We run a pool of returnable crates between parts makers, food packers and their customers. Rigid crates fill the trucks with air on the way back, so we need an open-topped collapsible crate that stacks both full and folded.

1. Volume: 50,000 crates a year.
2. Footprint: 800 x 600 mm nominal. Two crates must cover a 1200 x 800 mm pallet.
3. Erected, it is no more than 260 mm high and holds at least 75 litres below a crate stacked on it.
4. Folded, it is no more than 80 mm high over everything.
5. It weighs no more than 5 kg empty.
6. It carries 70 kg, spread over the floor. Two people lift it by hand openings on opposite sides. Every side has an opening at least 90 mm wide in the clear, for a gloved hand.
7. The bottom crate of a full stack bears 200 kg, crates included.
8. Stacked crates, full or folded, must not slide off one another.
9. One person sets it up and folds it without tools, and no piece comes loose. Each end wall is released with one hand, at no more than 30 N.
10. A push of 100 N inward at the top edge of an erected end wall must not fold it.
11. It works from -10 to +50 °C, on wet docks, and is washed now and then.

Our maker is a general plastics firm with injection moulding, thermoforming, rotational moulding and extrusion, its own toolroom and an assembly hall. It buys in pressed, turned and wire parts, fasteners and sheet from the usual suppliers.

## Design

**What the numbers ask for**

- Lifting: 70 kg and a crate of up to 5 kg weigh 740 N, so each of two opposite walls lifts 370 N through its hinges.
- Stacking: 200 kg is about 2,000 N. I let the two long walls take all of it, 1,000 N each.
- End wall: 100 N at the top edge, 201 mm above the hinge, is held by two latches 158 mm above it. Each takes 100 x 201 / 158 / 2 = 64 N.

**Design decisions**

1. **Four walls on a shallow tray, with no top frame.** A top frame would tie the walls together without latches. But the folded walls already reach 62 mm, and a frame 20 mm high on top of them makes 82 mm, over the limit of 80. Without it, the corners must lock the walls to each other.

2. **Short walls fold first, long walls over them.** The layers are the floor at 20 mm, short walls 19 deep and long walls 23 deep: 62 mm. The upper layer needs the taller rim. Putting it on the 800 mm sides gives the longer span a rim 54 mm high above the foot, against 25 mm at the ends. For equal widths that is about ten times as stiff (54³ / 25³). The other order would leave the long sides with the low rim.

3. **230 mm high.** Inside there are 760 x 554 x 200 mm below the next crate's foot, or 84 litres. Each long wall reaches 185 mm from an axis 283 mm off the middle, so the two lie flat without meeting.

4. **Polypropylene mouldings.** About 1.1 m² of 1 mm steel sheet would weigh nearly 9 kg before any hinge. PP with 2.5 mm skins and thin ribs brings the crate to about 4.4 kg. An impact copolymer grade is needed, because plain PP turns brittle near 0 °C.

5. **A closed floor on diagonal ribs.** The ribs are 2.2 mm thick at their tips, 17.5 deep and about 49 apart. Running diagonally, they bend when the tray is twisted, as it is when two people lift unevenly. Ribs parallel to the sides would resist this far less.

6. **Hinge pins that turn under solid roofs.** Steel rods would add four long parts to fit. Plain snap hooks would carry the lift on their barbs. Instead, each lug has two D-shaped pins. With the wall flat, a short wall's pin is 4.5 mm thick and drops through a 4.8 mm slot. Upright, it has turned under a roof.
   - A short wall has six lugs, so each lifts 370 / 6 = 62 N on average. Even if one pin takes all of that at the middle of its roof, up to 4.1 mm out with the end play all on one side, its bending stress is 62 x 4.1 / 14.6 mm³ = 17 MPa.
   - Separate spring fingers in the tray, with 0.7 mm barbs, keep the flat walls from falling out and carry no lift. Four of them on each long side also hold that wall upright while the short walls are down.
   - End play at the lugs grows by 0.3% of the distance from the middle, because the shrinkage of two large mouldings scatters.

7. **Corners that lock both ways.** A flange on the long wall stops the short wall outward, and a bolt stops it inward. Noses on the short wall enter windows in the flange with 0.3 mm of play, and hold the long walls against the push of the goods. Their tapered tips draw in a long wall that leans.

8. **One grip draws two bolts.** Corner snaps that resist 64 N each would need about 128 N to pull open, against 30 N allowed. Positive bolts separate holding from opening. The fingers go into the hand hole, the thumb presses the grip 10 mm down toward them, and pegs in sloping slots draw both bolts in by 7.5 mm. The bolts engage 5.5 mm, which leaves 2 mm nominal clearance.

9. **Steel return springs.** A plastic leaf under constant preload would relax. Each grip has two coils of 0.7 mm stainless wire, 9 mm across, with 7 active turns and 26 mm free length. The rate is 70,000 x 0.7⁴ / (8 x 8.3³ x 7) = 0.52 N/mm each. Fitted at 19.4 mm and pressed to 9.4 mm, the pair gives 7 N at rest and 17 N at the end.

10. **Stacking in both states.** The foot is 755 x 554 mm and 10 high, and sits inside the erected walls with 2.5 mm of play a side. On a folded crate it rests on the flat walls at 62 mm. Corner posts 70 high hold it lengthwise and fins 68 high hold it across, with about 2 mm of play. When the walls are up, posts and fins lie in openings of the long walls.

**How the pieces are made**

At 50,000 crates a year, injection moulding pays for its tools, and it forms ribs, pins and snaps in one shot. Thermoforming and rotational moulding can't make these details.

- **Base, PP:** one cavity, with ejectors and five hot-runner drops on the ribbed side. Rims are cored out from below. The core reaches up through the sockets to form roofs and fingers, and four slides form the corner cells.
- **Long and short walls, PP:** moulded flat and parted at the hinge pins, with all ribs along the pull. The long wall needs a slide at each end for the flange windows. The short wall's bolt lips are formed through openings in its skin.
- **Grip, red PP:** a shell open at the back. Its hook barbs are formed through the thumb recess.
- **Bolt, acetal:** a flat bar, the same from both faces, so one shape serves left and right.
- **Bought:** four stainless springs a crate, with closed ends.

**Putting it together**

1. Lay two bolts into each short wall where their notches pass the lips, and slide them outward.
2. Seat two springs in each grip. Set its pegs in the bolts' slots and press its hooks through the wall. The latches can also go in last, once the walls are on the tray.
3. Press both short walls, lying flat, into the low rims.
4. Press both long walls, lying flat, into the tall rims.
5. Erect the crate, try both latches and fold it.

**Check against the brief**

1. Volume: suits moulding; cost has not been worked out.
2. Footprint: met when empty, 800 x 600 mm. Goods pushing outward take up the 0.3 mm of play at each long wall and can bow it, which is to be tested.
3. Height and room: met under an empty crate, 230 mm and 84 litres. A loaded floor above takes some of this. A 24 mm sag, bowl-shaped, costs about 5 litres and leaves 79, against the 75 asked. PP is softer at +50 °C, so the sag under long load is still to be measured there; if it takes more than 9 litres, the floor's ribs must be deeper or the walls higher.
4. Folded height: met, 70 mm over the posts.
5. Mass: met, about 4.4 kg.
6. Carrying 70 kg: to be tested. The hand holes are met, about 107 mm wide in the long walls and 100 mm in the short ones.
7. Stack of 200 kg: to be tested. Across the hand hole and the catch slots, the skin alone sees 1,000 / (618 x 2.5) = 0.65 MPa, so buckling decides, not crushing.
8. Stacking without sliding: met by the 10 mm foot when erected, and by 6 to 8 mm of engagement when folded.
9. Handling: met for tools. The fingers' hold on the flat walls under rough handling is to be tested, and so is the release force: 17 N from the springs, plus friction. It is missed if the user pushes the wall hard inward while pressing and the bolts are dry and dirty: it may then pass 40 N. So the latch must be changed before release, to open within 30 N even then. Weaker springs alone won't surely do it: at least 40 - 17 = 23 N is friction, and the 7 N that the springs give at rest bring that back to 30 N. Still to be worked out is a bolt that slides more easily under load, or a cam that draws it in with less force, and then to be tried with dirty bolts.
10. Inward push: to be tested. The bolt sees about 21 MPa at its narrow neck (64 x 8 / 24.5 mm³), low for acetal.
11. Climate and washing: to be tested. No piece can rust in normal use, but hinge gaps are open and hold some water.

**Weak spots I accept, all but one**

- The floor is light, and so it sags: an estimated 8 mm stacked and up to 19 mm carried by the ends. Long storage at full load may multiply this by 2.5 to 3. Full crates are best stored on a pallet.
- Dragging a full crate sideways by a long wall with 250 N may bring its pins and roofs to 21 to 23 MPa, near yield. This one I can't leave, as a hinge damaged that way may give out at the next lift and drop the load: the long walls' hinges must be made stronger before release. Still to be worked out is where thicker pins and roofs find room. Under 2 mm of wall is left between the pins' slots and the rim's inner face, and that face can't move inward, as the bolts of the folded short walls end about 0.6 mm from it. Moving the hinge axis outward would shift the folded long walls too. Neither this change nor the one to the latch is in the model yet: it still has the latch and hinges described above.
- Swinging a short wall up against its bolts takes an estimated 40 N, unless the user holds the grip down.
- Pins, roofs and a few corner junctions are 4.5 to 5.8 mm thick, and will cool more slowly than the 2.5 mm skins.

design.py (build123d, millimetres) builds the pieces and their assembly, and ends with product, the parts list, where each made piece names the folder of its shop programs. Its other words: bodies: what moves as one, the first standing still; joins: how the copies of a body hold; joints: a tree, each at 0 in the pose drawn; after: joints that move first; holds_by: the pair that keeps a setting, or hand, or load; stops: copies that meet at the end of a range; loops: pins that close a linkage; followers: pushed along until they touch; springs: their two ends; order: each copy with the way it comes from, and how far; show: about six seconds of the product at work; along: threaded on before the wire is fixed; limbs: a latch, tab or flap that bends as part of its piece; carries: the load of its use; yearly: how many are made in a year; spec: the ratings, loads, sizes and flows of such a product; turn: leaves its place by turning.

FILE: design.py
from math import atan2, cos, degrees, hypot, radians, sin, sqrt, tan

from build123d import *


HALF_L, HALF_W, HEIGHT = 400, 300, 230  # Euro module: two cover a 1200 x 800 pallet
INNER_X, INNER_Y = 380, 277  # inner faces of the upright walls
CORNER_R, EDGE_R, HOLE_R, ROOT_R = 15, 1.2, 3.5, 0.6
TIP_Y = 291.5  # at the corners the end walls stop here, in a blunt edge
SKIN, RIB, THIN, FRAME = 2.5, 2.2, 1.7, 3  # a rib is measured at its tip
DRAFT, PLAY = 0.6, 0.3
SLOPE = tan(radians(DRAFT))
PAST = -5  # halves and quarters are drawn past the middle, then split there and mirrored

# Base
FOOT, FLOOR, LOW_RIM, TALL_RIM = 10, 20, 35, 64  # heights
FOOT_X, FOOT_Y, FOOT_R = 377.5, 277, 4  # stacking foot, with 2.5 of play a side in the erected box below
FOOT_LEAD, MOUTH_LEAD = 1, 2  # chamfers on the foot and on the walls' top edges
CELLS = 11, 8  # steps of the floor's diagonal ribs from the middle to the foot's edge
PITCH_X, PITCH_Y = (FOOT_X - RIB / 2) / CELLS[0], (FOOT_Y - RIB / 2) / CELLS[1]
POST_X, POST_Y, POST_Z = 384, (267, 286), 70  # corner posts hold a box that stands on this one, folded, lengthwise
FIN_X, FIN_Y, FIN_Z, FIN_T = (179, 279), (279, 286), 68, 3  # and fins on the tall rims hold it across
EAR_X, EAR_Y = POST_X - 2, (269, 271.5)  # ribs at the foot's ends, which meet the posts
RIM_R, TALL_R, FLOOR_R = 6, 5, 2
RIDGE_X, BLOCK_X, CHEEK_X, CHEEK_FOOT = 390.5, 396, 388, 31
NOTCH_X, NOTCH_SLOPE, NOTCH_Z, NOTCH_R = (122, 219), 8, 24, 5
CELL_X, FIELD_X, FIELD_Z, FIELD_D = 365.5, 311, (13, 57), 1.1

# Hinges: the short walls fold onto the floor, and the long walls onto the short ones
SHORT_D, LONG_D = 19, HALF_W - INNER_Y  # depth of the walls over their ribs
SHORT_AXIS, LONG_AXIS = 9, 6  # from a wall's inner face to its axis
SHORT_X, SHORT_Z = INNER_X + SHORT_AXIS, FLOOR + SHORT_AXIS
LONG_Y, LONG_Z = INNER_Y + LONG_AXIS, FLOOR + SHORT_D + LONG_AXIS
SHORT_LUGS, SHORT_LUG_R, SHORT_PIN_R = (70, 147, 240), 4, 3.5
LONG_LUGS, LONG_LUG_R, LONG_PIN_R = (0, 55, 114, 229, 345), 6, 4
LUG, PIN_END, SOCKET = 9, 15, 18  # half widths
FLAT, FIT, ROOF = 1, 0.15, 2  # a D-shaped pin drops in while its wall lies flat, and turns under a solid roof; flat to axis, play, roof's tip
END_PLAY, SCATTER = 0.4, 0.003  # a lug's end play grows with its distance from the middle, as shrinkage scatters
SHORT_SNAPS, LONG_SNAPS = SHORT_LUGS[1:2], LONG_LUGS[2:]  # at these lugs a spring finger keeps the flat wall in
DETENTS = LONG_SNAPS[:2]  # and at these it also holds a long wall upright
FINGER, SLIT, FINGER_ROOT = 4.5, 2, TALL_RIM - FRAME - LONG_Z  # half width, slit beside it, and the long one's root over the axis
BARB, BARB_Z = 0.7, (0.2, 0.8, 3.5)  # reach over the lug, and heights of its ledge, land and lead-in

# Long wall
BEAM_Z, COLUMN_Z, END_RIB = (171, 201), 119, 381
STEP_Z, STEP = HEIGHT - FOOT, 2.5
FLANGE_X, FLANGE, FLANGE_Z, FLANGE_LOW = HALF_L - FRAME, 15, 80, 3
WINDOW_Y, WINDOW_Z, WINDOW_H, WINDOW_R = (265, 273), (140, 210), 15, 0.8
BOSS_X = RIDGE_X + 1  # a boss behind the flange deepens each window; folded, it lies outside the low rim's ridge
TONGUE_X, TONGUE_SLOTS, TONGUE_SLOT = (353, 390), (174, 195), 4
CATCH_X, CATCH_Z, CATCH = 360, (180.5, 193), 6.5
KEY_W, KEY_Z = 10.5, 77  # small open box in the bottom corner, which swings over the base's post
FIN_SLOT = 6  # width of the slots in the bottom rib, which swing over the fins
STUD_X, STUD_Z, STUD_D, STUD_H = (267, 308), 212, 6, 3
PAD_Z, PAD_D = 222, 4.2
CLIP_X, CLIP_W, CLIP_H, CARD = 42.5, 5, 4, 1  # label clips on all four walls, and the room behind them
STOP_X, TAB_W, TAB_H = 84, 12, 9  # the tab is shallow, or it would be a lump

# Short wall
SHORT_W, END_Y = 274.5, 261  # half width, and where the wall thins to pass behind the flange
SHORT_RIBS, BRACE_Z = (115, 186, 236), 110
BAND_Z, TOP_RIB_Z = 179.5, 221  # the bolts lie between these two ribs
HOLE_W, HOLE_Z, HOLE_RIB, GUSSET_Z = 50, 146, 8, 139
LIP_Y, LIP_W, LIP = SHORT_RIBS[1:], 8, 5
NOSE_Y, NOSE_LEAD, NOSE_TIP = (WINDOW_Y[0] + PLAY, WINDOW_Y[1] - PLAY), 5, (268.4, 270.7)  # draws in a long wall that leans 2 degrees outward
STAY_Y, STAY_T, STAY_Z = (2.15, 12, 24), 2, 187  # ribs behind the grip, and the top of their gussets; the middle pair guides it

# Latch
STROKE, THROW = 10, 7.5  # of the grip, and of the bolts
CAM = atan2(STROKE, THROW)  # slope of the cam slots, 37 degrees from the grip's travel
BOLT_H, BOLT_T, BOLT_Y, BOLT_BEVEL, BOLT_HEAD = 22, 3.5, (61, 276), 0.6, 4
BOLT_IN = 18  # a bolt is laid in this far inward, where its notches pass the lips
CHANNEL = (BAND_Z, BAND_Z + BOLT_H + 0.7)
BOLT_Z = sum(CHANNEL) / 2
DECK = SKIN + BOLT_T + 2 * PLAY  # level of the lips' undersides and of the grip's back
GRIP_W, GRIP_FRONT, GRIP_WALL, GRIP_R = 77, 18.5, 2, 3
GRIP_Z, GRIP_BACK = (BAND_Z + STROKE + 0.1, HEIGHT - FRAME - 0.5), GRIP_FRONT - GRIP_WALL
ARCH_W, ARCH_Z = (46, 57), 197.5
THUMB_W, THUMB_Z = 24, (204, 220)
DIMPLE_D, DIMPLE, DIMPLE_Z = 2.5, 0.4, 211
RUNNER = 2.3
HOOK_H, HOOK_BARB, HOOK_SEAT = 9, 1.1, 3.8
HOOK_SLOT = (THUMB_W - 0.5, THUMB_W + 3.3, THUMB_Z[1] - HOOK_H - STROKE - PLAY, THUMB_Z[1] - 0.15)
PEG_D, PEG_CORE, PEG_LEAD, PEG_Y, PEG_Z = 6, 3, 0.8, 67.5, 198
SPRING_D, WIRE, COILS, FREE = 9, 0.7, 7, 26  # two return springs a grip: together 7 N at rest, 17 N pressed
SPRING_Y, SPRING_Z, SPRING_LEVEL = 38, (205, GRIP_Z[1] - GRIP_WALL - 0.1), (DECK + GRIP_BACK) / 2
FORK = 3  # from a spring's axis to each prong under it


def wedge(first, start, second, end):
    """A solid from one rectangle (x0, x1, y0, y1) at height start to another at height end."""
    (z0, (x0, x1, y0, y1)), (z1, (a0, a1, b0, b1)) = sorted(((start, first), (end, second)))
    return Solid.make_wedge(y1 - y0, z1 - z0, x1 - x0, b0 - y0, a0 - x0, b1 - y0, a1 - x0, Plane((x0, y0, z0), (0, 1, 0), (1, 0, 0)))


def inset(rect, by):
    x0, x1, y0, y1 = rect
    return x0 + by, x1 - by, y0 + by, y1 - by


def drafted(rects, start, end):
    """Rectangles extruded from height start to height end, narrowing by the draft."""
    return [wedge(rect, start, inset(rect, abs(end - start) * SLOPE), end) for rect in rects]


def cells(xs, ys):
    """The rectangles between ribs whose middles lie at xs and ys."""
    return [inset((*across, *up), RIB / 2) for across in zip(xs, xs[1:]) for up in zip(ys, ys[1:])]


def pockets(rects, start, end, radius=ROOT_R):
    """Drafted pockets whose inside corners are all rounded."""
    solids = drafted(rects, start, end)
    return [solid.fillet(radius, [edge for edge in solid.edges() if abs(edge.center().Z - start) > radius]) for solid in solids]


def bays(lugs, end):
    """The stretches of a rim between its socket housings."""
    edges = [PAST, *(at + side * (SOCKET + SKIN) for at in lugs for side in (-1, 1)), end]
    return [(a, b) for a, b in zip(edges[::2], edges[1::2]) if b > a + SKIN]


def rim(rect, top, radius, outward):
    """A drafted rim of the base, whose inner top edge is rounded so that a wall can swing over it."""
    solid = drafted([rect], FOOT, top)[0]
    return solid.fillet(radius, [solid.edges().group_by(Axis.Z)[-1].sort_by(outward)[0]])


def rounded(rect, start, end, radius):
    """A drafted rectangle with round corners."""
    solid = drafted([rect], start, end)[0]
    return solid.fillet(radius, solid.edges().group_by(Axis.Z)[1])


def hand_hole_edges(wall):
    return wall.faces().sort_by(SortBy.AREA)[-1].inner_wires().sort_by(SortBy.LENGTH)[-1].edges()


def end_play(at):
    return END_PLAY + SCATTER * at


def make_lug(radius, pin, neck):
    """A cored hinge lug with a D-shaped pin at each side; the axis is X, and the wall begins at Y = neck."""
    with BuildPart() as lug:
        for side in (-1, 1):
            add(drafted([(-PIN_END, PIN_END, -FLAT, pin + 1)], 0, side * (pin + 1)))
        Cylinder(pin, 2 * SOCKET, rotation=(0, 90, 0), mode=Mode.INTERSECT)
        for side in (-1, 1):
            add(drafted([(-LUG, LUG, -radius - 1, neck + 1)], 0, side * radius))
        with BuildSketch(Plane.YZ):
            with Locations((neck, 0)):
                SlotCenterToCenter(2 * neck, 2 * radius)
        extrude(amount=SOCKET, both=True, mode=Mode.INTERSECT)
        add(drafted(cells([THIN - LUG, 0, LUG - THIN], [SKIN - radius, neck + 1]), radius, SKIN - radius), mode=Mode.SUBTRACT)
    return lug.part


def lug_ledge(radius, reach):
    """A cut in a lug's tip, as far as Y = reach, which leaves a square ledge for the finger's barb."""
    return drafted(cells([THIN - LUG, LUG - THIN], [-radius - RIB, reach + RIB / 2]), radius, 0)


def roof_height(pin):
    """Of the roof's tip over the axis."""
    return sqrt((pin + FIT) ** 2 - (FLAT + FIT) ** 2)


def make_seats(radius, pin):
    """A socket's two pin seats: a slot from above, a round roof on its outer side."""
    low, top = -radius - 2 * SKIN, TALL_RIM + PLAY - LONG_Z
    bore, mouth, tip = pin + FIT, FLAT + FIT, roof_height(pin)
    with BuildPart() as seats:
        with BuildSketch(Plane.YZ.offset(LUG)):
            with BuildLine():
                Polyline((mouth, tip), (mouth, tip + ROOF), (bore, tip + ROOF + bore - mouth), (bore + top * SLOPE, top),
                         (-bore - top * SLOPE, top), (-bore, tip), (-bore + (low - tip) * SLOPE, low), (bore - low * SLOPE, low), (bore, 0))
                RadiusArc((bore, 0), (mouth, tip), -bore)
            make_face()
        extrude(amount=SOCKET - LUG)
        span = (LUG + 0.2, SOCKET - 0.6, -SOCKET, SOCKET)
        add([wedge(span, tip, inset(span, -abs(end - tip) * SLOPE), end) for end in (low, top)], mode=Mode.INTERSECT)
        mirror(about=Plane.YZ)
    return seats.part


def make_socket(radius, pin, at, snap):
    """The room for a lug and its pins, less the finger's barb if it has one; the axis is X, and +Y is outward."""
    top, side, back = TALL_RIM + PLAY - LONG_Z, LUG + end_play(at), radius + PLAY
    barb = (-FINGER - 1, FINGER + 1, radius - BARB, back + 1)
    with BuildPart() as room:
        add(drafted([inset((-side, side, -RIM_R - 2, back), -top * SLOPE)], top, -radius - FIT))
        add(make_seats(radius, pin))
        if snap:
            ledge, land, lead = BARB_Z
            add([wedge(barb, ledge - 1, barb, land), wedge(barb, land, (*barb[:2], back + 0.1, back + 1), lead)], mode=Mode.SUBTRACT)
    return room.part


def finger_cuts(radius, hanging):
    """Two slits and an opening under the barb free a finger in a socket's back wall; it hangs from the rim's top, or stands."""
    low, front, behind = -12, radius - BARB - 0.5, radius + SKIN + 1
    slits = [(*sorted((side * FINGER, side * (FINGER + SLIT))), front, behind) for side in (-1, 1)]
    opening = (-FINGER - 1, FINGER + 1, front + 0.1, behind - 0.1 if hanging else radius + PLAY + 0.3)
    return drafted(slits, low, FINGER_ROOT if hanging else BARB_Z[2] + 1) + drafted([opening], low, BARB_Z[0])


def make_notch():
    """The notch in the lower edge of a long side."""
    (x0, x1), y0, y1 = NOTCH_X, HALF_W - 4, HALF_W + 2
    notch = wedge((x0, x1, y0, y1), FOOT, inset((x0 + NOTCH_SLOPE, x1 - NOTCH_SLOPE, y0, y1), PLAY), NOTCH_Z)
    return notch.fillet(NOTCH_R, notch.edges().group_by(Axis.Z)[-1].filter_by(Axis.Y))


LONG_SOCKETS = {x: Pos(x, LONG_Y, LONG_Z) for x in LONG_LUGS}
SHORT_SOCKETS = {y: Pos(SHORT_X, y, SHORT_Z) * Rot(0, 0, -90) for y in SHORT_LUGS}
HINGES = [(LONG_SOCKETS, LONG_SNAPS, LONG_LUG_R, LONG_PIN_R, True), (SHORT_SOCKETS, SHORT_SNAPS, SHORT_LUG_R, SHORT_PIN_R, False)]


def make_grid():
    """A quarter of the pockets between the floor's diagonal ribs."""
    with BuildPart() as pocket:
        with BuildSketch():
            Polygon((PITCH_X, 0), (0, PITCH_Y), (-PITCH_X, 0), (0, -PITCH_Y))
            offset(amount=-RIB / 2)
        extrude(amount=FLOOR - SKIN, taper=DRAFT)
    with BuildPart() as grid:
        with Locations(*[(i * PITCH_X, j * PITCH_Y) for i in range(CELLS[0] + 1) for j in range(CELLS[1] + 1) if (i + j) % 2]):
            add(pocket.part)
        add(rounded(inset((-FOOT_X, FOOT_X, -FOOT_Y, FOOT_Y), RIB), 0, FLOOR, FOOT_R - RIB), mode=Mode.INTERSECT)
    return grid.part


def make_base():
    cheek_r, over_x, over_y = TALL_RIM - LONG_Z, HALF_L - PAST, HALF_W - PAST
    cheek_y, low_x, tall_y = LONG_Y - cheek_r, SHORT_X - (LOW_RIM - SHORT_Z) + 0.1, INNER_Y - 0.5
    middle, *gaps, corner = bays(SHORT_LUGS, tall_y)
    long_spans, short_spans = ([(at - SOCKET, at + SOCKET) for at in lugs] for lugs in (LONG_LUGS, SHORT_LUGS))
    in_x, in_y = low_x + SKIN, tall_y + SKIN  # the hollows of the rims lie between these
    out_x, out_y = HALF_L - SKIN - PLAY, HALF_W - SKIN - PLAY  # and these
    seat_x, seat_y = SHORT_X - SHORT_PIN_R - 0.6, LONG_Y - LONG_PIN_R - 0.7  # under the sockets they begin here
    backs = (out_x, BLOCK_X - SKIN, BLOCK_X - SKIN)  # of the three sockets in the low rim
    pin_spans = [sorted((at + side * (LUG + end_play(at) + SKIN), at + side * SOCKET)) for at in LONG_LUGS for side in (-1, 1)]
    with BuildPart() as outline:
        with BuildSketch(Plane.XY.offset(FOOT)):
            RectangleRounded(2 * HALF_L, 2 * HALF_W, CORNER_R)
        extrude(amount=TALL_RIM + PLAY - FOOT, taper=DRAFT)
        fillet(outline.edges().group_by(Axis.Z)[-1], EDGE_R)
    with BuildPart() as base:
        # A quarter of the tray: floor, tall rim, low rim, corner cheek and foot
        add(drafted([(PAST, over_x, PAST, over_y)], FOOT, FLOOR))
        add(rim((PAST, over_x, tall_y, over_y), TALL_RIM, TALL_R, Axis.Y))
        fillet(base.edges().filter_by(Axis.X).filter_by_position(Axis.Z, FLOOR - 1, FLOOR + 1).sort_by(Axis.Y)[1], FLOOR_R)
        add(rim((low_x, over_x, PAST, HALF_W), LOW_RIM, RIM_R, Axis.X))
        add(rim((CHEEK_X, over_x, cheek_y, HALF_W + 1), TALL_RIM, cheek_r, Axis.Y))
        with BuildSketch(Plane.YZ):  # the rim's top rises with the draft of the wall, which so bears on its whole width
            Polygon((LONG_Y + 1, TALL_RIM), (HALF_W, TALL_RIM), (HALF_W, TALL_RIM + (HALF_W - LONG_Y - 1) * SLOPE), align=None)
        extrude(amount=HALF_L)
        add(outline.part, mode=Mode.INTERSECT)
        add(rounded((-FOOT_X, FOOT_X, -FOOT_Y, FOOT_Y), FOOT, 0, FOOT_R))
        chamfer(base.edges().group_by(Axis.Z)[0], FOOT_LEAD)

        # Post and fins, between which the foot of the next box stands when this one is folded
        add(drafted([(POST_X - 0.5, CHEEK_X + 1, *POST_Y)], FLOOR, POST_Z))
        add(drafted([(x - FIN_T / 2, x + FIN_T / 2, *FIN_Y) for x in FIN_X], TALL_RIM - FRAME, FIN_Z))

        # The low rim steps back to a ledge, which makes room for the flanges of the folded long walls
        last = short_spans[-1][1]
        ledge = [(RIDGE_X, over_x, *gap) for gap in gaps] + [(BLOCK_X, over_x, gaps[0][0] + 1, last)]
        add(drafted(ledge, LOW_RIM, FLOOR) + drafted([(BLOCK_X, over_x, last - 1, cheek_y)], LOW_RIM, CHEEK_FOOT), mode=Mode.SUBTRACT)

        # Rib grid under the floor; rims and cheek are cored out from below
        add(make_grid(), mode=Mode.SUBTRACT)
        for rects, top in (
            ([(*bay, in_y, out_y) for bay in bays(LONG_LUGS, CELL_X)], TALL_RIM - FRAME),
            ([(*span, seat_y, out_y) for span in long_spans], LONG_Z - LONG_LUG_R - FIT - SKIN),
            ([(*span, LONG_Y + LONG_LUG_R + SKIN - 0.2, out_y) for span in long_spans], TALL_RIM - FRAME),
            ([(*span, LONG_Y + LONG_PIN_R + SKIN, out_y) for span in pin_spans], TALL_RIM - FRAME),
            ([(FOOT_X + 1, out_x, *span) for span in (middle, *gaps, corner, *short_spans)], FLOOR - SKIN),
            ([(seat_x, back, *span) for back, span in zip(backs, short_spans)], SHORT_Z - SHORT_LUG_R - FIT - SKIN),
            ([(SHORT_X + SHORT_PIN_R + SKIN, out_x, *short_spans[0])], LOW_RIM - FRAME),
            ([(in_x, RIDGE_X - 2.2, *gap) for gap in gaps] + [(in_x, out_x, *middle), (in_x, BLOCK_X - SKIN, *corner)], LOW_RIM - 3.5),
            ([(in_x, out_x, *corner)], CHEEK_FOOT - SKIN),
        ):
            add(drafted(rects, FOOT, top), mode=Mode.SUBTRACT)
        cheek = rim((POST_X + SKIN, out_x, cheek_y + SKIN, over_y), TALL_RIM - SKIN, cheek_r - SKIN, Axis.Y)
        for rect in ((CHEEK_X + SKIN, over_x, *corner), (POST_X, CHEEK_X + FRAME + 1, POST_Y[0] + SKIN, tall_y)):
            add(cheek & drafted([rect], FOOT, TALL_RIM)[0], mode=Mode.SUBTRACT)
        add(drafted([(FOOT_X - 2, EAR_X, *EAR_Y)], FLOOR - 1, 0))

        # Hinge sockets; the second on the low rim is open to the outside, round its finger
        for sockets, snaps, radius, pin, hanging in HINGES:
            add([place * make_socket(radius, pin, at, at in snaps) for at, place in sockets.items()], mode=Mode.SUBTRACT)
            add([sockets[at] * cut for at in snaps for cut in finger_cuts(radius, hanging)], mode=Mode.SUBTRACT)
        with Locations(SHORT_SOCKETS[SHORT_SNAPS[0]]):
            beside = [(*sorted((side * (FINGER + 1), side * (LUG + END_PLAY))), 0, SOCKET) for side in (-1, 1)]
            add(drafted(beside, RIM_R, -SHORT_LUG_R - FIT) + drafted([(-LUG, LUG, 0, SOCKET)], RIM_R, BARB_Z[2]), mode=Mode.SUBTRACT)

        # Long side: notch, sunk name field and two corner cells
        add(make_notch(), mode=Mode.SUBTRACT)
        with BuildSketch(Plane.XZ.offset(-HALF_W)):
            with Locations((FIELD_X, FIELD_Z[0])):
                RectangleRounded(CELL_X + 5 - FIELD_X, FIELD_Z[1] - FIELD_Z[0], HOLE_R, align=Align.MIN)
        extrude(amount=FIELD_D, mode=Mode.SUBTRACT)
        pair = cells([CELL_X - RIB / 2, out_x + RIB / 2], [FOOT + THIN, (FOOT + TALL_RIM) / 2, TALL_RIM - 2])
        tips = [(out_x - 2, over_x, *cell[2:]) for cell in pair]
        cuts = pockets(pair, -HALF_W, -INNER_Y - SKIN, EDGE_R) + drafted(tips, -HALF_W, -TIP_Y)
        add([Plane.XZ * cut for cut in cuts], mode=Mode.SUBTRACT)

        for plane in (Plane.YZ, Plane.ZX):
            split(bisect_by=plane)
            mirror(about=plane)
    return base.part


def clip_windows(middle, bottom):
    """Openings in the skin, through which the mould forms the backs of the label clips."""
    rects = [(x - CLIP_W / 2, x + CLIP_W / 2, bottom, bottom + CLIP_H) for x in (middle - CLIP_X, middle + CLIP_X)]
    return drafted(rects, 0, SKIN + CARD)


def label_holder(middle, bottom, depth):
    """A sloping tab, two clips, and two corner stops that sweep up the next upright ribs, over the rib whose top is at Y = bottom."""
    root, front = bottom - 1, SKIN + CARD + THIN
    tab = (middle - TAB_W / 2, middle + TAB_W / 2, root)
    parts = [wedge((*tab, bottom + TAB_H), SKIN, inset((*tab, bottom + 3), 0.1), SKIN + THIN)]
    for side in (-1, 1):
        clip, stop = middle + side * CLIP_X, middle + side * STOP_X
        parts += drafted([inset((clip - CLIP_W / 2, clip + CLIP_W / 2, root, bottom + CLIP_H), PLAY)], SKIN, front)
        ledge, foot, tip = ((*sorted((stop + side * start, stop + side * 31.5)), bottom + 4, bottom + 6) for start in (0, 20, 29))
        parts += drafted([(stop - 1, stop + 1, bottom + 4, bottom + 12), ledge], SKIN, front)
        parts.append(wedge(inset(foot, 0.1), front, inset(tip, PLAY), depth - 1))
    return parts


def mouth_lead(end, face):
    """The chamfer along a wall's top inner edge."""
    return wedge((PAST, end, HEIGHT - MOUTH_LEAD - 1, HEIGHT + 1), face - 1, (PAST, end, HEIGHT, HEIGHT + 1), face + MOUTH_LEAD)


def flange_windows():
    """They widen outward, toward the slide that forms them."""
    start, across = HALF_L + 5, [y - INNER_Y for y in WINDOW_Y]
    rects = [inset((z, z + WINDOW_H, *across), (BOSS_X - start) * SLOPE) for z in WINDOW_Z]
    return [Plane.YZ * rounded(rect, start, BOSS_X - 0.5, WINDOW_R) for rect in rects]

def fin_slots():
    """In the long wall's bottom rib; a strip along its outer edge stays."""
    return drafted([(x - FIN_SLOT / 2, x + FIN_SLOT / 2, TALL_RIM - 1, FIN_Z + 0.5) for x in FIN_X], 0, LONG_D - SKIN)

def make_long_wall():
    """X runs along the wall, Y is the height above the ground, and Z goes outward from the inner face."""
    _, hole, column, field, end_column = LONG_LUGS  # an upright rib stands in line with each lug
    edge = FRAME - RIB / 2
    low, high, end = TALL_RIM + edge, HEIGHT - edge, HALF_L - edge + 0.2
    outline = (PAST, HALF_L, TALL_RIM, HEIGHT)
    with BuildPart() as wall:
        # Half of the panel, with its rounded corner, its flange and the bosses of its windows
        add(drafted([outline], LONG_AXIS, LONG_D))
        fillet(wall.edges().group_by(Axis.Z)[-1].sort_by(Axis.X)[-1], CORNER_R)
        add(drafted([outline], LONG_AXIS, 0))
        for start, reach in ((FLANGE_Z, FLANGE), (TALL_RIM, FLANGE_LOW)):
            add(drafted([(FLANGE_X - 0.2, HALF_L, start, HEIGHT)], LONG_AXIS, -reach))
        add(drafted([(BOSS_X, HALF_L - 1, z - SKIN, z + WINDOW_H + SKIN) for z in WINDOW_Z], 0, -FLANGE))
        add(flange_windows(), mode=Mode.SUBTRACT)
        add(drafted([(BOSS_X + 2, FLANGE_X - 1, z, z + WINDOW_H) for z in WINDOW_Z], SKIN, WINDOW_Y[1] - INNER_Y + SKIN), mode=Mode.SUBTRACT)

        # Ribbed outside: top beam, middle and end columns, label field and hand hole
        add(pockets(cells([*LONG_LUGS, END_RIB, end], [BEAM_Z[1], high])
                    + cells([*LONG_LUGS[1:], end], BEAM_Z)
                    + cells([0, hole, column, end_column], [low, BEAM_Z[0]])
                    + cells([end_column, END_RIB, end], [low, COLUMN_Z, BEAM_Z[0]]), LONG_D, SKIN), mode=Mode.SUBTRACT)
        add(drafted(cells([end - 3, HALF_L + 3], [low, COLUMN_Z, *BEAM_Z, high]), LONG_D, TIP_Y - INNER_Y), mode=Mode.SUBTRACT)
        lintel = BEAM_Z[1] - 1  # the rib that the fingers lift is 1 thicker
        add(rounded(*cells([-hole, hole], [BEAM_Z[0], lintel]), LONG_D, 0, HOLE_R), mode=Mode.SUBTRACT)
        add(label_holder(field, TALL_RIM + FRAME, LONG_D))
        add(clip_windows(field, TALL_RIM + FRAME) + fin_slots(), mode=Mode.SUBTRACT)

        # Small box in the bottom corner, open below for the post
        add(drafted([(END_RIB, END_RIB + KEY_W + 1.2, low, KEY_Z + 1.2)], SKIN, LONG_D - SKIN))
        key = cells([END_RIB, END_RIB + KEY_W], [TALL_RIM - FRAME, KEY_Z])[0]
        add([wedge(key, LONG_AXIS, inset(key, -abs(level - LONG_AXIS) * SLOPE), level) for level in (0, LONG_D)], mode=Mode.SUBTRACT)

        # Ejector pads on the ribs, and hollow studs for a name plate
        with BuildSketch(Plane.XY.offset(SKIN)):
            with Locations(*[(x, PAD_Z) for x in (*LONG_LUGS, END_RIB)], (end_column, COLUMN_Z),
                           (END_RIB, BEAM_Z[0] - PAD_D), (END_RIB, BEAM_Z[1] + PAD_D)):
                Circle(PAD_D / 2)
        extrude(amount=LONG_D - SKIN, taper=DRAFT)
        with BuildSketch(Plane.XY.offset(SKIN)):
            with Locations(*[(x, STUD_Z) for x in STUD_X]):
                Circle(STUD_D / 2)
                Circle(STUD_D / 4, mode=Mode.SUBTRACT)
        extrude(amount=STUD_H)

        # The skin steps out under the top edge, for the foot of the box above
        add(drafted([(PAST, END_RIB, STEP_Z - SKIN, HEIGHT - 1)], SKIN, SKIN + STEP))
        add([*drafted([(PAST, END_RIB - 1, STEP_Z, HEIGHT + 1)], 0, STEP), mouth_lead(END_RIB - 2, STEP)], mode=Mode.SUBTRACT)

        # A tongue between two slots carries the hollow, ramped catch for the bolt
        add(drafted([(*TONGUE_X, z, z + TONGUE_SLOT) for z in TONGUE_SLOTS], SKIN, 0), mode=Mode.SUBTRACT)
        face = INNER_X + SKIN + 0.1
        add(wedge((CATCH_X, face, *CATCH_Z), 0, inset((face - SKIN, face, *CATCH_Z), 0.1), -CATCH))
        add(wedge(inset((CATCH_X, face, *CATCH_Z), SKIN), SKIN, inset((face - CATCH, face, *CATCH_Z), SKIN + 0.1), FRAME - CATCH), mode=Mode.SUBTRACT)

        # Hinge lugs; a finger's barb lies over a ledge when the wall is flat, and a detent's in a ramped notch when it is upright
        with Locations(*[(x, LONG_Z, LONG_AXIS) for x in LONG_LUGS]):
            add(make_lug(LONG_LUG_R, LONG_PIN_R, TALL_RIM - LONG_Z))
        clear = LONG_LUG_R - BARB - 0.2
        notch = wedge((-RIB, RIB, -0.6, BARB_Z[2] + 1), LONG_LUG_R, (-RIB, RIB, 0.35, BARB_Z[2]), clear)
        for x in LONG_SNAPS:
            with Locations((x, LONG_Z, LONG_AXIS)):
                add([*lug_ledge(LONG_LUG_R, -clear), notch] if x in DETENTS else lug_ledge(LONG_LUG_R, BARB_Z[2]), mode=Mode.SUBTRACT)
        split(bisect_by=Plane.YZ)
        mirror(about=Plane.YZ)
        fillet(hand_hole_edges(wall), EDGE_R)
    return wall.part


def lip_windows():
    """Openings in the skin, through which the mould forms the undersides of the lips and of the bridge."""
    half, reach = LIP_W / 2 + 0.2, LIP + 0.2
    spans = ((CHANNEL[0], CHANNEL[0] + reach), (CHANNEL[1] - reach, CHANNEL[1]))
    end = (NOSE_Y[0] - 1, SHORT_W + 1, *CHANNEL)  # also lets the long wall's catch pass
    return drafted([(y - half, y + half, *span) for y in LIP_Y for span in spans] + [end], 0, DECK)


def ear_notch():
    """In the short wall's top inner corner, for the ear on the foot of the box above."""
    return drafted([(EAR_Y[0] - 5, SHORT_W + 1, STEP_Z - PLAY, HEIGHT + 1)], 0, EAR_X + STEP - INNER_X)


def make_short_wall():
    """X runs along the wall, Y is the height above the ground, and Z goes outward from the inner face."""
    edge, past_end, end_d = FRAME - RIB / 2, SHORT_W + 1, FLANGE_X - INNER_X - 0.5
    low, high, end = LOW_RIM + edge, HEIGHT - edge, SHORT_W - edge + 0.5
    band, under_band, guide = BAND_Z - RIB / 2, BAND_Z - RIB, GRIP_W + 0.5 + RIB / 2
    with BuildPart() as wall:
        # Half of the panel, its ribs and its hinge lugs
        for level in (0, SHORT_D):
            add(drafted([(PAST, SHORT_W, LOW_RIM, HEIGHT)], SHORT_AXIS, level))
        add(pockets(cells([PAST, *SHORT_RIBS], [low, under_band])
                    + cells([SHORT_RIBS[-1], end], [low, BRACE_Z, under_band])
                    + cells([guide, *SHORT_RIBS[1:], end], [band, TOP_RIB_Z, high])
                    + cells([PAST, guide], [band, high]), SHORT_D, SKIN), mode=Mode.SUBTRACT)
        with Locations(*[(y, SHORT_Z, SHORT_AXIS) for y in SHORT_LUGS]):
            add(make_lug(SHORT_LUG_R, SHORT_PIN_R, LOW_RIM - SHORT_Z))
        with Locations(*[(y, SHORT_Z, SHORT_AXIS) for y in SHORT_SNAPS]):
            add(lug_ledge(SHORT_LUG_R, LOW_RIM - SHORT_Z - PLAY), mode=Mode.SUBTRACT)

        # Hand hole, edged by a low rib and a sloping gusset
        gusset, sill = (HOLE_W, HOLE_W + SKIN), HOLE_Z - SKIN
        knee = inset((*gusset, sill, band), 0.06)
        add(drafted([(PAST, gusset[1], sill, band)], SKIN, HOLE_RIB))
        add([wedge((*gusset, GUSSET_Z, band), SKIN, knee, HOLE_RIB), wedge(knee, HOLE_RIB, inset((*gusset, under_band - 1, band), 0.2), SHORT_D)])
        add(rounded((-HOLE_W - PLAY, HOLE_W + PLAY, HOLE_Z, under_band - 1), SHORT_D, 0, HOLE_R), mode=Mode.SUBTRACT)
        add(label_holder(0, LOW_RIM + FRAME, SHORT_D))
        add(clip_windows(0, LOW_RIM + FRAME), mode=Mode.SUBTRACT)

        # Bolt channel: two pairs of lips guide the bolt, and a rib that bridges it at the end takes the load
        add(drafted([(GRIP_W - 2, past_end, *CHANNEL)], SHORT_D, SKIN), mode=Mode.SUBTRACT)
        spans = ((band, CHANNEL[0] + LIP), (CHANNEL[1] - LIP, CHANNEL[1] + SKIN))
        add(drafted([(y - LIP_W / 2, y + LIP_W / 2, *span) for y in LIP_Y for span in spans], SKIN, DECK + SKIN))
        add(drafted([(NOSE_Y[0], NOSE_Y[0] + SKIN, WINDOW_Z[0] + 2, high)], SKIN, end_d))
        add(lip_windows(), mode=Mode.SUBTRACT)

        # Reliefs for the long wall's flange and its bosses, the base's post and cheek, and the catch of a folded long wall
        for rect, level in (
            ((END_Y, past_end, 0, HEIGHT + 1), end_d),
            ((END_Y - 2, past_end, WINDOW_Z[0] - FRAME - 1, WINDOW_Z[0] + WINDOW_H + FRAME + 1), BOSS_X - INNER_X - 0.5),
            ((END_Y - 2, past_end, WINDOW_Z[1] - FRAME - 1, HEIGHT + 1), BOSS_X - INNER_X - 0.5),
            ((END_Y, past_end, 0, POST_Z + 2), POST_X - INNER_X - 1),
            ((SHORT_LUGS[1] - SOCKET, SHORT_LUGS[1] + SOCKET, LOW_RIM - 0.5, LOW_RIM + FRAME + 1), SHORT_D - CATCH - 1),
        ):
            add(drafted([rect], SHORT_D, level), mode=Mode.SUBTRACT)

        # Two noses, each a pair of ribs with a long lead-in, enter the flange's windows
        for z in (z + up for z in WINDOW_Z for up in (2 * PLAY, WINDOW_H - 2 * PLAY - SKIN)):
            nose, tip = (*NOSE_Y, z, z + SKIN), HALF_L - INNER_X
            neck = inset(nose, (tip - NOSE_LEAD - SKIN) * SLOPE)
            add([wedge(nose, SKIN, neck, tip - NOSE_LEAD), wedge(neck, tip - NOSE_LEAD, (*NOSE_TIP, z + 0.5, z + SKIN - 0.5), tip)])

        # The top edge leads the foot of the box above in, and the skin steps out round its ear
        add(drafted([(EAR_Y[0] - 5 - RIB, SHORT_W - 1, STEP_Z - PLAY - RIB, HEIGHT - 1)], SKIN, EAR_X + STEP - INNER_X + RIB))
        add([*ear_notch(), mouth_lead(past_end, 0)], mode=Mode.SUBTRACT)

        # Low, gusseted ribs behind the grip lead the lifting load from the hand hole to the top rib
        prongs = (SPRING_Y - FORK, SPRING_Y + FORK)
        for y in (*STAY_Y, *prongs):
            span = (y - STAY_T / 2, y + STAY_T / 2)
            add(drafted([(*span, band, high)], SKIN, DECK))
            add(wedge(inset((*span, band, STAY_Z), 0.1), DECK, inset((*span, band, BAND_Z + 1), 0.2), SHORT_D - 2))

        # A fork with a lead-in carries each spring
        for y in prongs:
            prong, knee = (y - STAY_T / 2, y + STAY_T / 2, ARCH_Z + GRIP_WALL + 0.5, SPRING_Z[0]), GRIP_BACK - 2
            y0, y1, z0, z1 = neck = inset(prong, (knee - SKIN) * SLOPE)
            add([wedge(prong, SKIN, neck, knee), wedge(neck, knee, inset((y0, y1, z0, z1 - 1.5), 0.05), GRIP_BACK - 0.5)])

        # Raised, slotted pad: the grip slides on it, and its hook catches behind it, sunk under the inner face
        add(drafted([inset(HOOK_SLOT, -3.7)], SKIN, DECK))
        add(drafted([inset(HOOK_SLOT, -1.5)], 0, HOOK_SEAT) + drafted([HOOK_SLOT], DECK, HOOK_SEAT), mode=Mode.SUBTRACT)

        split(bisect_by=Plane.YZ)
        mirror(about=Plane.YZ)
        fillet(hand_hole_edges(wall), EDGE_R)
    return wall.part


def thumb_room():
    """The grip's thumb recess, with an opening at each end through which the mould forms a barb."""
    openings = [(*span, *THUMB_Z) for span in ((-THUMB_W, 3 - THUMB_W), (THUMB_W - 3, THUMB_W))]
    return drafted([(-THUMB_W, THUMB_W, *THUMB_Z)], GRIP_FRONT, DECK + GRIP_WALL) + drafted(openings, GRIP_FRONT, HOOK_SEAT - PLAY)


def grip_outline():
    half = [(ARCH_W[0], ARCH_Z), (ARCH_W[1], GRIP_Z[0]), (GRIP_W, GRIP_Z[0]), (GRIP_W, GRIP_Z[1])]
    with BuildSketch() as outline:
        Polygon(*half, *[(-x, y) for x, y in reversed(half)], align=None)
        fillet(outline.vertices(), GRIP_R)
    return outline.sketch


def make_grip():
    """In the short wall's frame, at the top of its stroke."""
    with BuildPart() as grip:
        with BuildSketch(Plane.XY.offset(DECK)):
            add(grip_outline())
        extrude(amount=GRIP_FRONT - DECK, taper=DRAFT)
        fillet(grip.edges().group_by(Axis.Z)[-1], 0.8)
        with BuildSketch(Plane.XY.offset(DECK)):
            add(grip_outline())
            offset(amount=-GRIP_WALL)
        extrude(amount=GRIP_BACK - DECK, taper=DRAFT, mode=Mode.SUBTRACT)

        # A runner down the middle slides between two ribs of the wall, so that the grip doesn't cock
        add(drafted([(-RUNNER / 2, RUNNER / 2, ARCH_Z + 0.5, GRIP_Z[1] - 0.5)], GRIP_BACK, SKIN + 2 * PLAY))

        # Thumb recess, whose ends are the two snap hooks
        add(drafted([(0.5 - THUMB_W, THUMB_W - 0.5, THUMB_Z[0] - THIN, THUMB_Z[1] + THIN)], GRIP_BACK, DECK))
        land, tip = HOOK_SEAT - PLAY - 0.5, 0.5
        span = (THUMB_W + GRIP_WALL, THUMB_Z[1] - HOOK_H, THUMB_Z[1] - 0.1)
        arm = (HOOK_SLOT[0] - HOOK_BARB - 0.1, *span)
        root = inset(arm, (GRIP_BACK - land) * SLOPE)
        add([wedge(arm, GRIP_BACK, root, land), wedge(root, land, inset((THUMB_W, *span), 0.2), tip)])
        add(thumb_room(), mode=Mode.SUBTRACT)

        # Hollow cam peg with a lead-in, on a rib that runs from wall to wall along its thrust
        with Locations(Pos(PEG_Y, PEG_Z) * Rot(0, 0, -degrees(CAM))):
            add(drafted([(-THIN / 2, THIN / 2, (GRIP_Z[0] + 1 - PEG_Z) / cos(CAM), (GRIP_W - 1 - PEG_Y) / sin(CAM))], GRIP_BACK, DECK))
        reach, upright = GRIP_BACK - SKIN - PLAY, (Align.CENTER, Align.CENTER, Align.MIN)
        with Locations((PEG_Y, PEG_Z, SKIN + PLAY)):
            Cone(PEG_D / 2, PEG_D / 2 + reach * SLOPE, reach, align=upright)
            chamfer(grip.edges().filter_by(GeomType.CIRCLE).filter_by_position(Axis.Z, SKIN, SKIN + 1), PEG_LEAD)
            Cone(PEG_CORE / 2, PEG_CORE / 2 - reach * SLOPE, reach, align=upright, mode=Mode.SUBTRACT)

        # Four dimples in the face
        with Locations((PEG_Y, PEG_Z, GRIP_FRONT), (SPRING_Y, DIMPLE_Z, GRIP_FRONT)):
            Cylinder(DIMPLE_D / 2, 2 * DIMPLE, mode=Mode.SUBTRACT)

        # Spring cage; its tongue holds the spring until the wall's fork slips under it
        off = SPRING_D / 2 + PLAY + THIN / 2
        cage = [(y - THIN / 2, y + THIN / 2, SPRING_Z[0] - 2, GRIP_Z[1] - 1) for y in (SPRING_Y - off, SPRING_Y + off)]
        add(drafted([*cage, (SPRING_Y - THIN / 2, SPRING_Y + THIN / 2, ARCH_Z + 1, SPRING_Z[0] - 0.8)], GRIP_BACK, DECK))

        split(bisect_by=Plane.YZ)
        mirror(about=Plane.YZ)
    return grip.part


def make_bolt():
    """X is the distance from the wall's middle. Both faces are alike, so it is turned over for the other side."""
    with BuildPart() as bolt:
        with BuildSketch():
            with Locations((sum(BOLT_Y) / 2, 0)):
                RectangleRounded(BOLT_Y[1] - BOLT_Y[0], BOLT_H, 1)
            with Locations((BOLT_Y[0], 0)):  # the head meets the wall's guide rib, which sets the bolt for the grip's peg
                RectangleRounded(GRIP_W - BOLT_Y[0], BOLT_H / 2 + BOLT_HEAD, 1, align=Align.MIN)
            with Locations((PEG_Y + THROW / 2, PEG_Z - STROKE / 2 - BOLT_Z)):  # cam slot
                SlotCenterToCenter(hypot(STROKE, THROW) + 1, PEG_D + 0.25, rotation=-degrees(CAM), mode=Mode.SUBTRACT)
            with Locations(*[(y + BOLT_IN, side * BOLT_H / 2) for y in LIP_Y for side in (-1, 1)]):  # notches
                RectangleRounded(LIP_W + 3, 2 * LIP, 1, mode=Mode.SUBTRACT)
        extrude(amount=BOLT_T / 2, both=True)
        chamfer(bolt.edges().filter_by(Axis.Y).group_by(Axis.X)[-1], BOLT_BEVEL)
    return bolt.part


def make_spring():
    with BuildPart() as spring:
        with BuildSketch():
            Circle(SPRING_D / 2)
            Circle(SPRING_D / 2 - WIRE, mode=Mode.SUBTRACT)
        extrude(amount=SPRING_Z[1] - SPRING_Z[0])
    return spring.part


ABOUT = Rot(0, 0, 180)
FRONT = Location(Plane.XZ.offset(INNER_Y))
FAR = Location(Plane.YZ.offset(INNER_X))
NEAR = ABOUT * Pos(SHORT_X, 0, SHORT_Z) * Rot(0, -90, 0) * Pos(-SHORT_X, 0, -SHORT_Z) * FAR  # folded

if __name__ == "__main__":
    long_wall, short_wall, grip, bolt, spring = make_long_wall(), make_short_wall(), make_grip(), make_bolt(), make_spring()
    in_channel = Pos(0, BOLT_Z, SKIN + PLAY + BOLT_T / 2)
    in_cages = [Pos(side * SPRING_Y, SPRING_Z[0], SPRING_LEVEL) * Rot(-90, 0, 0) for side in (1, -1)]
    assembly = Compound(children=[
        Location() * make_base(),  # Base-1
        *[side * FRONT * long_wall for side in (Location(), ABOUT)],  # Long wall
        *[end * short_wall for end in (NEAR, FAR)],  # Short wall
        *[end * grip for end in (NEAR, FAR)],  # Grip
        *[end * cage * spring for end in (NEAR, FAR) for cage in in_cages],  # Spring
        *[end * in_channel * Rot(0, over, 0) * bolt for end in (NEAR, FAR) for over in (0, 180)],  # Bolt
    ])


def point(end, *local):
    return [round(v, 3) for v in (end * Pos(*local)).position]


def way(end, *local):
    return point(Rot(*end.orientation), *local)


ENDS = [("near", 1, NEAR), ("far", 2, FAR)]
BOLTS = [(name, f"{name} bolt {k}", f"Bolt-{2 * n - 2 + k}", end, side) for name, n, end in ENDS for k, side in ((1, 1), (2, -1))]
SPRINGS = [(name, f"Spring-{2 * n - 2 + k}", end, side) for name, n, end in ENDS for k, side in ((1, 1), (2, -1))]
SIDES = [("front", 1, -1), ("back", 2, 1)]
FINGERS = [(f"{name} finger {k}", n, x, side) for name, n, side in SIDES for k, x in enumerate([*DETENTS, *(-x for x in DETENTS)], 1)]
hinge = {"near wall": {"at": [-SHORT_X, 0, SHORT_Z], "axis": [0, -1, 0]}, "far wall": {"at": [SHORT_X, 0, SHORT_Z], "axis": [0, -1, 0]},
         **{f"{name} wall": {"at": [0, side * LONG_Y, LONG_Z], "axis": [side, 0, 0]} for name, _, side in SIDES}}

product = {
    "name": "Folding Euro container 800 x 600 x 230",
    "yearly": 50000,
    "pieces": {
        "Base": {"folder": "base", "material": "PP", "finish": "#2c2c2e plastic"},
        "Long wall": {"folder": "long_wall", "material": "PP", "finish": "#2c2c2e plastic"},
        "Short wall": {"folder": "short_wall", "material": "PP", "finish": "#2c2c2e plastic"},
        "Grip": {"folder": "grip", "material": "PP", "finish": "#f02a20 plastic"},
        "Bolt": {"folder": "bolt", "material": "acetal (POM)", "finish": "#2c2c2e plastic"},
        "Spring": {"folder": "spring", "material": "stainless steel 304", "finish": "stainless steel"},
    },
    "bodies": {
        "base": ["Base-1"],
        **{f"{name} wall": [f"Long wall-{n}"] for name, n, _ in SIDES},
        **{f"{name} wall": [f"Short wall-{n}"] for name, n, _ in ENDS},
        **{f"{name} grip": [f"Grip-{n}", f"Spring-{2 * n - 1}", f"Spring-{2 * n}"] for name, n, _ in ENDS},
        **{body: [copy] for _, body, copy, _, _ in BOLTS},
    },
    "joins": [  # each snap only keeps its piece in: the walls still turn, and the grips still slide
        *[[f"{wall}-{n}", "Base-1", "snap"] for wall in ("Long wall", "Short wall") for n in (1, 2)],
        *[[f"Grip-{n}", f"Short wall-{n}", "snap"] for n in (1, 2)],
    ],
    "joints": [
        {"name": "near wall", "type": "hinge", "on": "base", "moves": "near wall", **hinge["near wall"], "range": [0, 90],
         "after": {"near grip": STROKE}, "holds_by": ["Bolt-1", "Long wall-1"]},
        {"name": "far wall", "type": "hinge", "on": "base", "moves": "far wall", **hinge["far wall"], "range": [0, 90],
         "after": {"far grip": STROKE}, "holds_by": ["Bolt-3", "Long wall-2"]},
        # With both short walls down, the base's fingers hold a long wall upright
        *[{"name": f"{name} wall", "type": "hinge", "on": "base", "moves": f"{name} wall", **hinge[f"{name} wall"], "range": [0, 90],
           "after": {"far grip": STROKE, "far wall": 90}, "holds_by": [f"Long wall-{n}", "Base-1"]} for name, n, _ in SIDES],
        *[{"name": f"{name} grip", "type": "slide", "on": f"{name} wall", "moves": f"{name} grip",
           "at": point(end, 0, THUMB_Z[0], DECK), "axis": way(end, 0, -1, 0), "range": [0, STROKE],
           "holds_by": [f"Spring-{2 * n}", f"Grip-{n}"]} for name, n, end in ENDS],
        *[{"name": body, "type": "slide", "on": f"{name} wall", "moves": body,
           "at": point(end, side * LIP_Y[0], BOLT_Z, SKIN), "axis": way(end, -side, 0, 0), "range": [0, THROW]} for name, body, _, end, side in BOLTS],
    ],

    "limbs": [{"name": name, "of": "Base-1", "range": [0, 3], "axis": [side, 0, 0],
               "at": [x, side * (LONG_Y + LONG_LUG_R + PLAY + SKIN / 2), LONG_Z + FINGER_ROOT],
               "box": [[x - FINGER - 1, side * (LONG_Y + LONG_LUG_R + 1) - SKIN, LONG_Z - 1],
                       [x + FINGER + 1, side * (LONG_Y + LONG_LUG_R + 1) + SKIN, LONG_Z + FINGER_ROOT - 0.5]]} for name, _, x, side in FINGERS],
    "followers": [{"joint": name, "between": [name, f"Long wall-{n}"], "toward": -1} for name, n, _, _ in FINGERS],

    "loops": [{"between": [body, f"{name} grip"], "type": "slot", "at": point(end, side * PEG_Y, PEG_Z, SKIN + BOLT_T / 2),
               "axis": way(end, 0, 0, 1), "along": way(end, side * THROW, -STROKE, 0)} for name, body, _, end, side in BOLTS],
    "stops": [
        {"joint": "near wall", "at": 0, "between": ["Short wall-1", "Base-1"]},
        {"joint": "near wall", "at": 90, "between": ["Short wall-1", "Long wall-1"]},
        {"joint": "far wall", "at": 0, "between": ["Short wall-2", "Long wall-1"]},
        {"joint": "far wall", "at": 90, "between": ["Short wall-2", "Base-1"]},
        *[{"joint": f"{name} wall", "at": 0, "between": [f"Long wall-{n}", "Base-1"]} for name, n, _ in SIDES],
        *[{"joint": f"{name} wall", "at": 90, "between": [f"Long wall-{n}", "Short wall-1"]} for name, n, _ in SIDES],
        *[{"joint": f"{name} grip", "at": at, "between": [f"Grip-{n}", f"Short wall-{n}"]} for name, n, _ in ENDS for at in (0, STROKE)],
    ],
    "springs": [{"copy": copy, "from": [f"{name} wall", point(end, side * SPRING_Y, SPRING_Z[0], SPRING_LEVEL)],
                 "to": [f"{name} grip", point(end, side * SPRING_Y, SPRING_Z[1], SPRING_LEVEL)]} for name, copy, end, side in SPRINGS],
    "order": [
        {"put": ["Base-1"]},
        {"put": ["Short wall-1"], "from": [0, 0, 1], "travel": 60},
        *[{"put": [f"Long wall-{n}"], "turn": {**hinge[f"{name} wall"], "angle": 90}, "from": [0, 0, 1], "travel": 250} for name, n, _ in SIDES],
        {"put": ["Short wall-2"], "turn": {**hinge["far wall"], "angle": 90}, "path": [[0, 0, 25], [-50, 0, 0], [0, 0, 220]]},
        *[{"put": [copy], "path": [way(end, -side * BOLT_IN, 0, 0), way(end, 0, 0, 30)]} for _, _, copy, end, side in BOLTS],
        *[step for name, n, end in ENDS for step in (
            {"group": f"{name} latch", "steps": [{"put": [f"Grip-{n}"]},
                                                 {"put": [f"Spring-{2 * n - 1}", f"Spring-{2 * n}"], "from": way(end, 0, 0, -1), "travel": 25}]},
            {"put": [f"@{name} latch"], "from": way(end, 0, 0, 1), "travel": 30})],
    ],
    "show": [
        {"move": {"near grip": STROKE}, "seconds": 0.3},
        {"move": {"near wall": 90}, "seconds": 1},
        {"move": {"near grip": 0}, "seconds": 0.5},
        {"move": {"near grip": STROKE, "far grip": STROKE}, "seconds": 0.6},
        {"move": {"near wall": 0, "far wall": 90}, "seconds": 1},
        {"move": {"front wall": 90, "back wall": 90}, "seconds": 1.2},
        {"move": {"front wall": 0, "back wall": 0}, "seconds": 1},
        {"move": {"far wall": 0}, "seconds": 0.8},
        {"move": {"near grip": 0, "far grip": 0}, "seconds": 0.3},
    ],
    # 70 kg of contents spread over the floor; a stack of 200 kg on the long walls alone, and a short wall's share of it
    "carries": [{"on": ["Base-1"], "newtons": 700}, {"on": ["Long wall-1", "Long wall-2"], "newtons": 2000}, {"on": ["Short wall-2"], "newtons": 500}],
    "spec": {"size": [2 * HALF_L, 2 * HALF_W, HEIGHT], "grams": 4400,
             "work": [{"drive": "far grip", "by": "finger", "out": "far bolt 1", "travel": THROW}],
             "loads": [{"joint": "far grip", "newtons": 100},
                       {"on": "Short wall-2", "newtons": 370, "way": [0, 0, 1], "at": point(FAR, 0, BAND_Z - FRAME, SKIN)}]},  # one hand's share of the full box
}
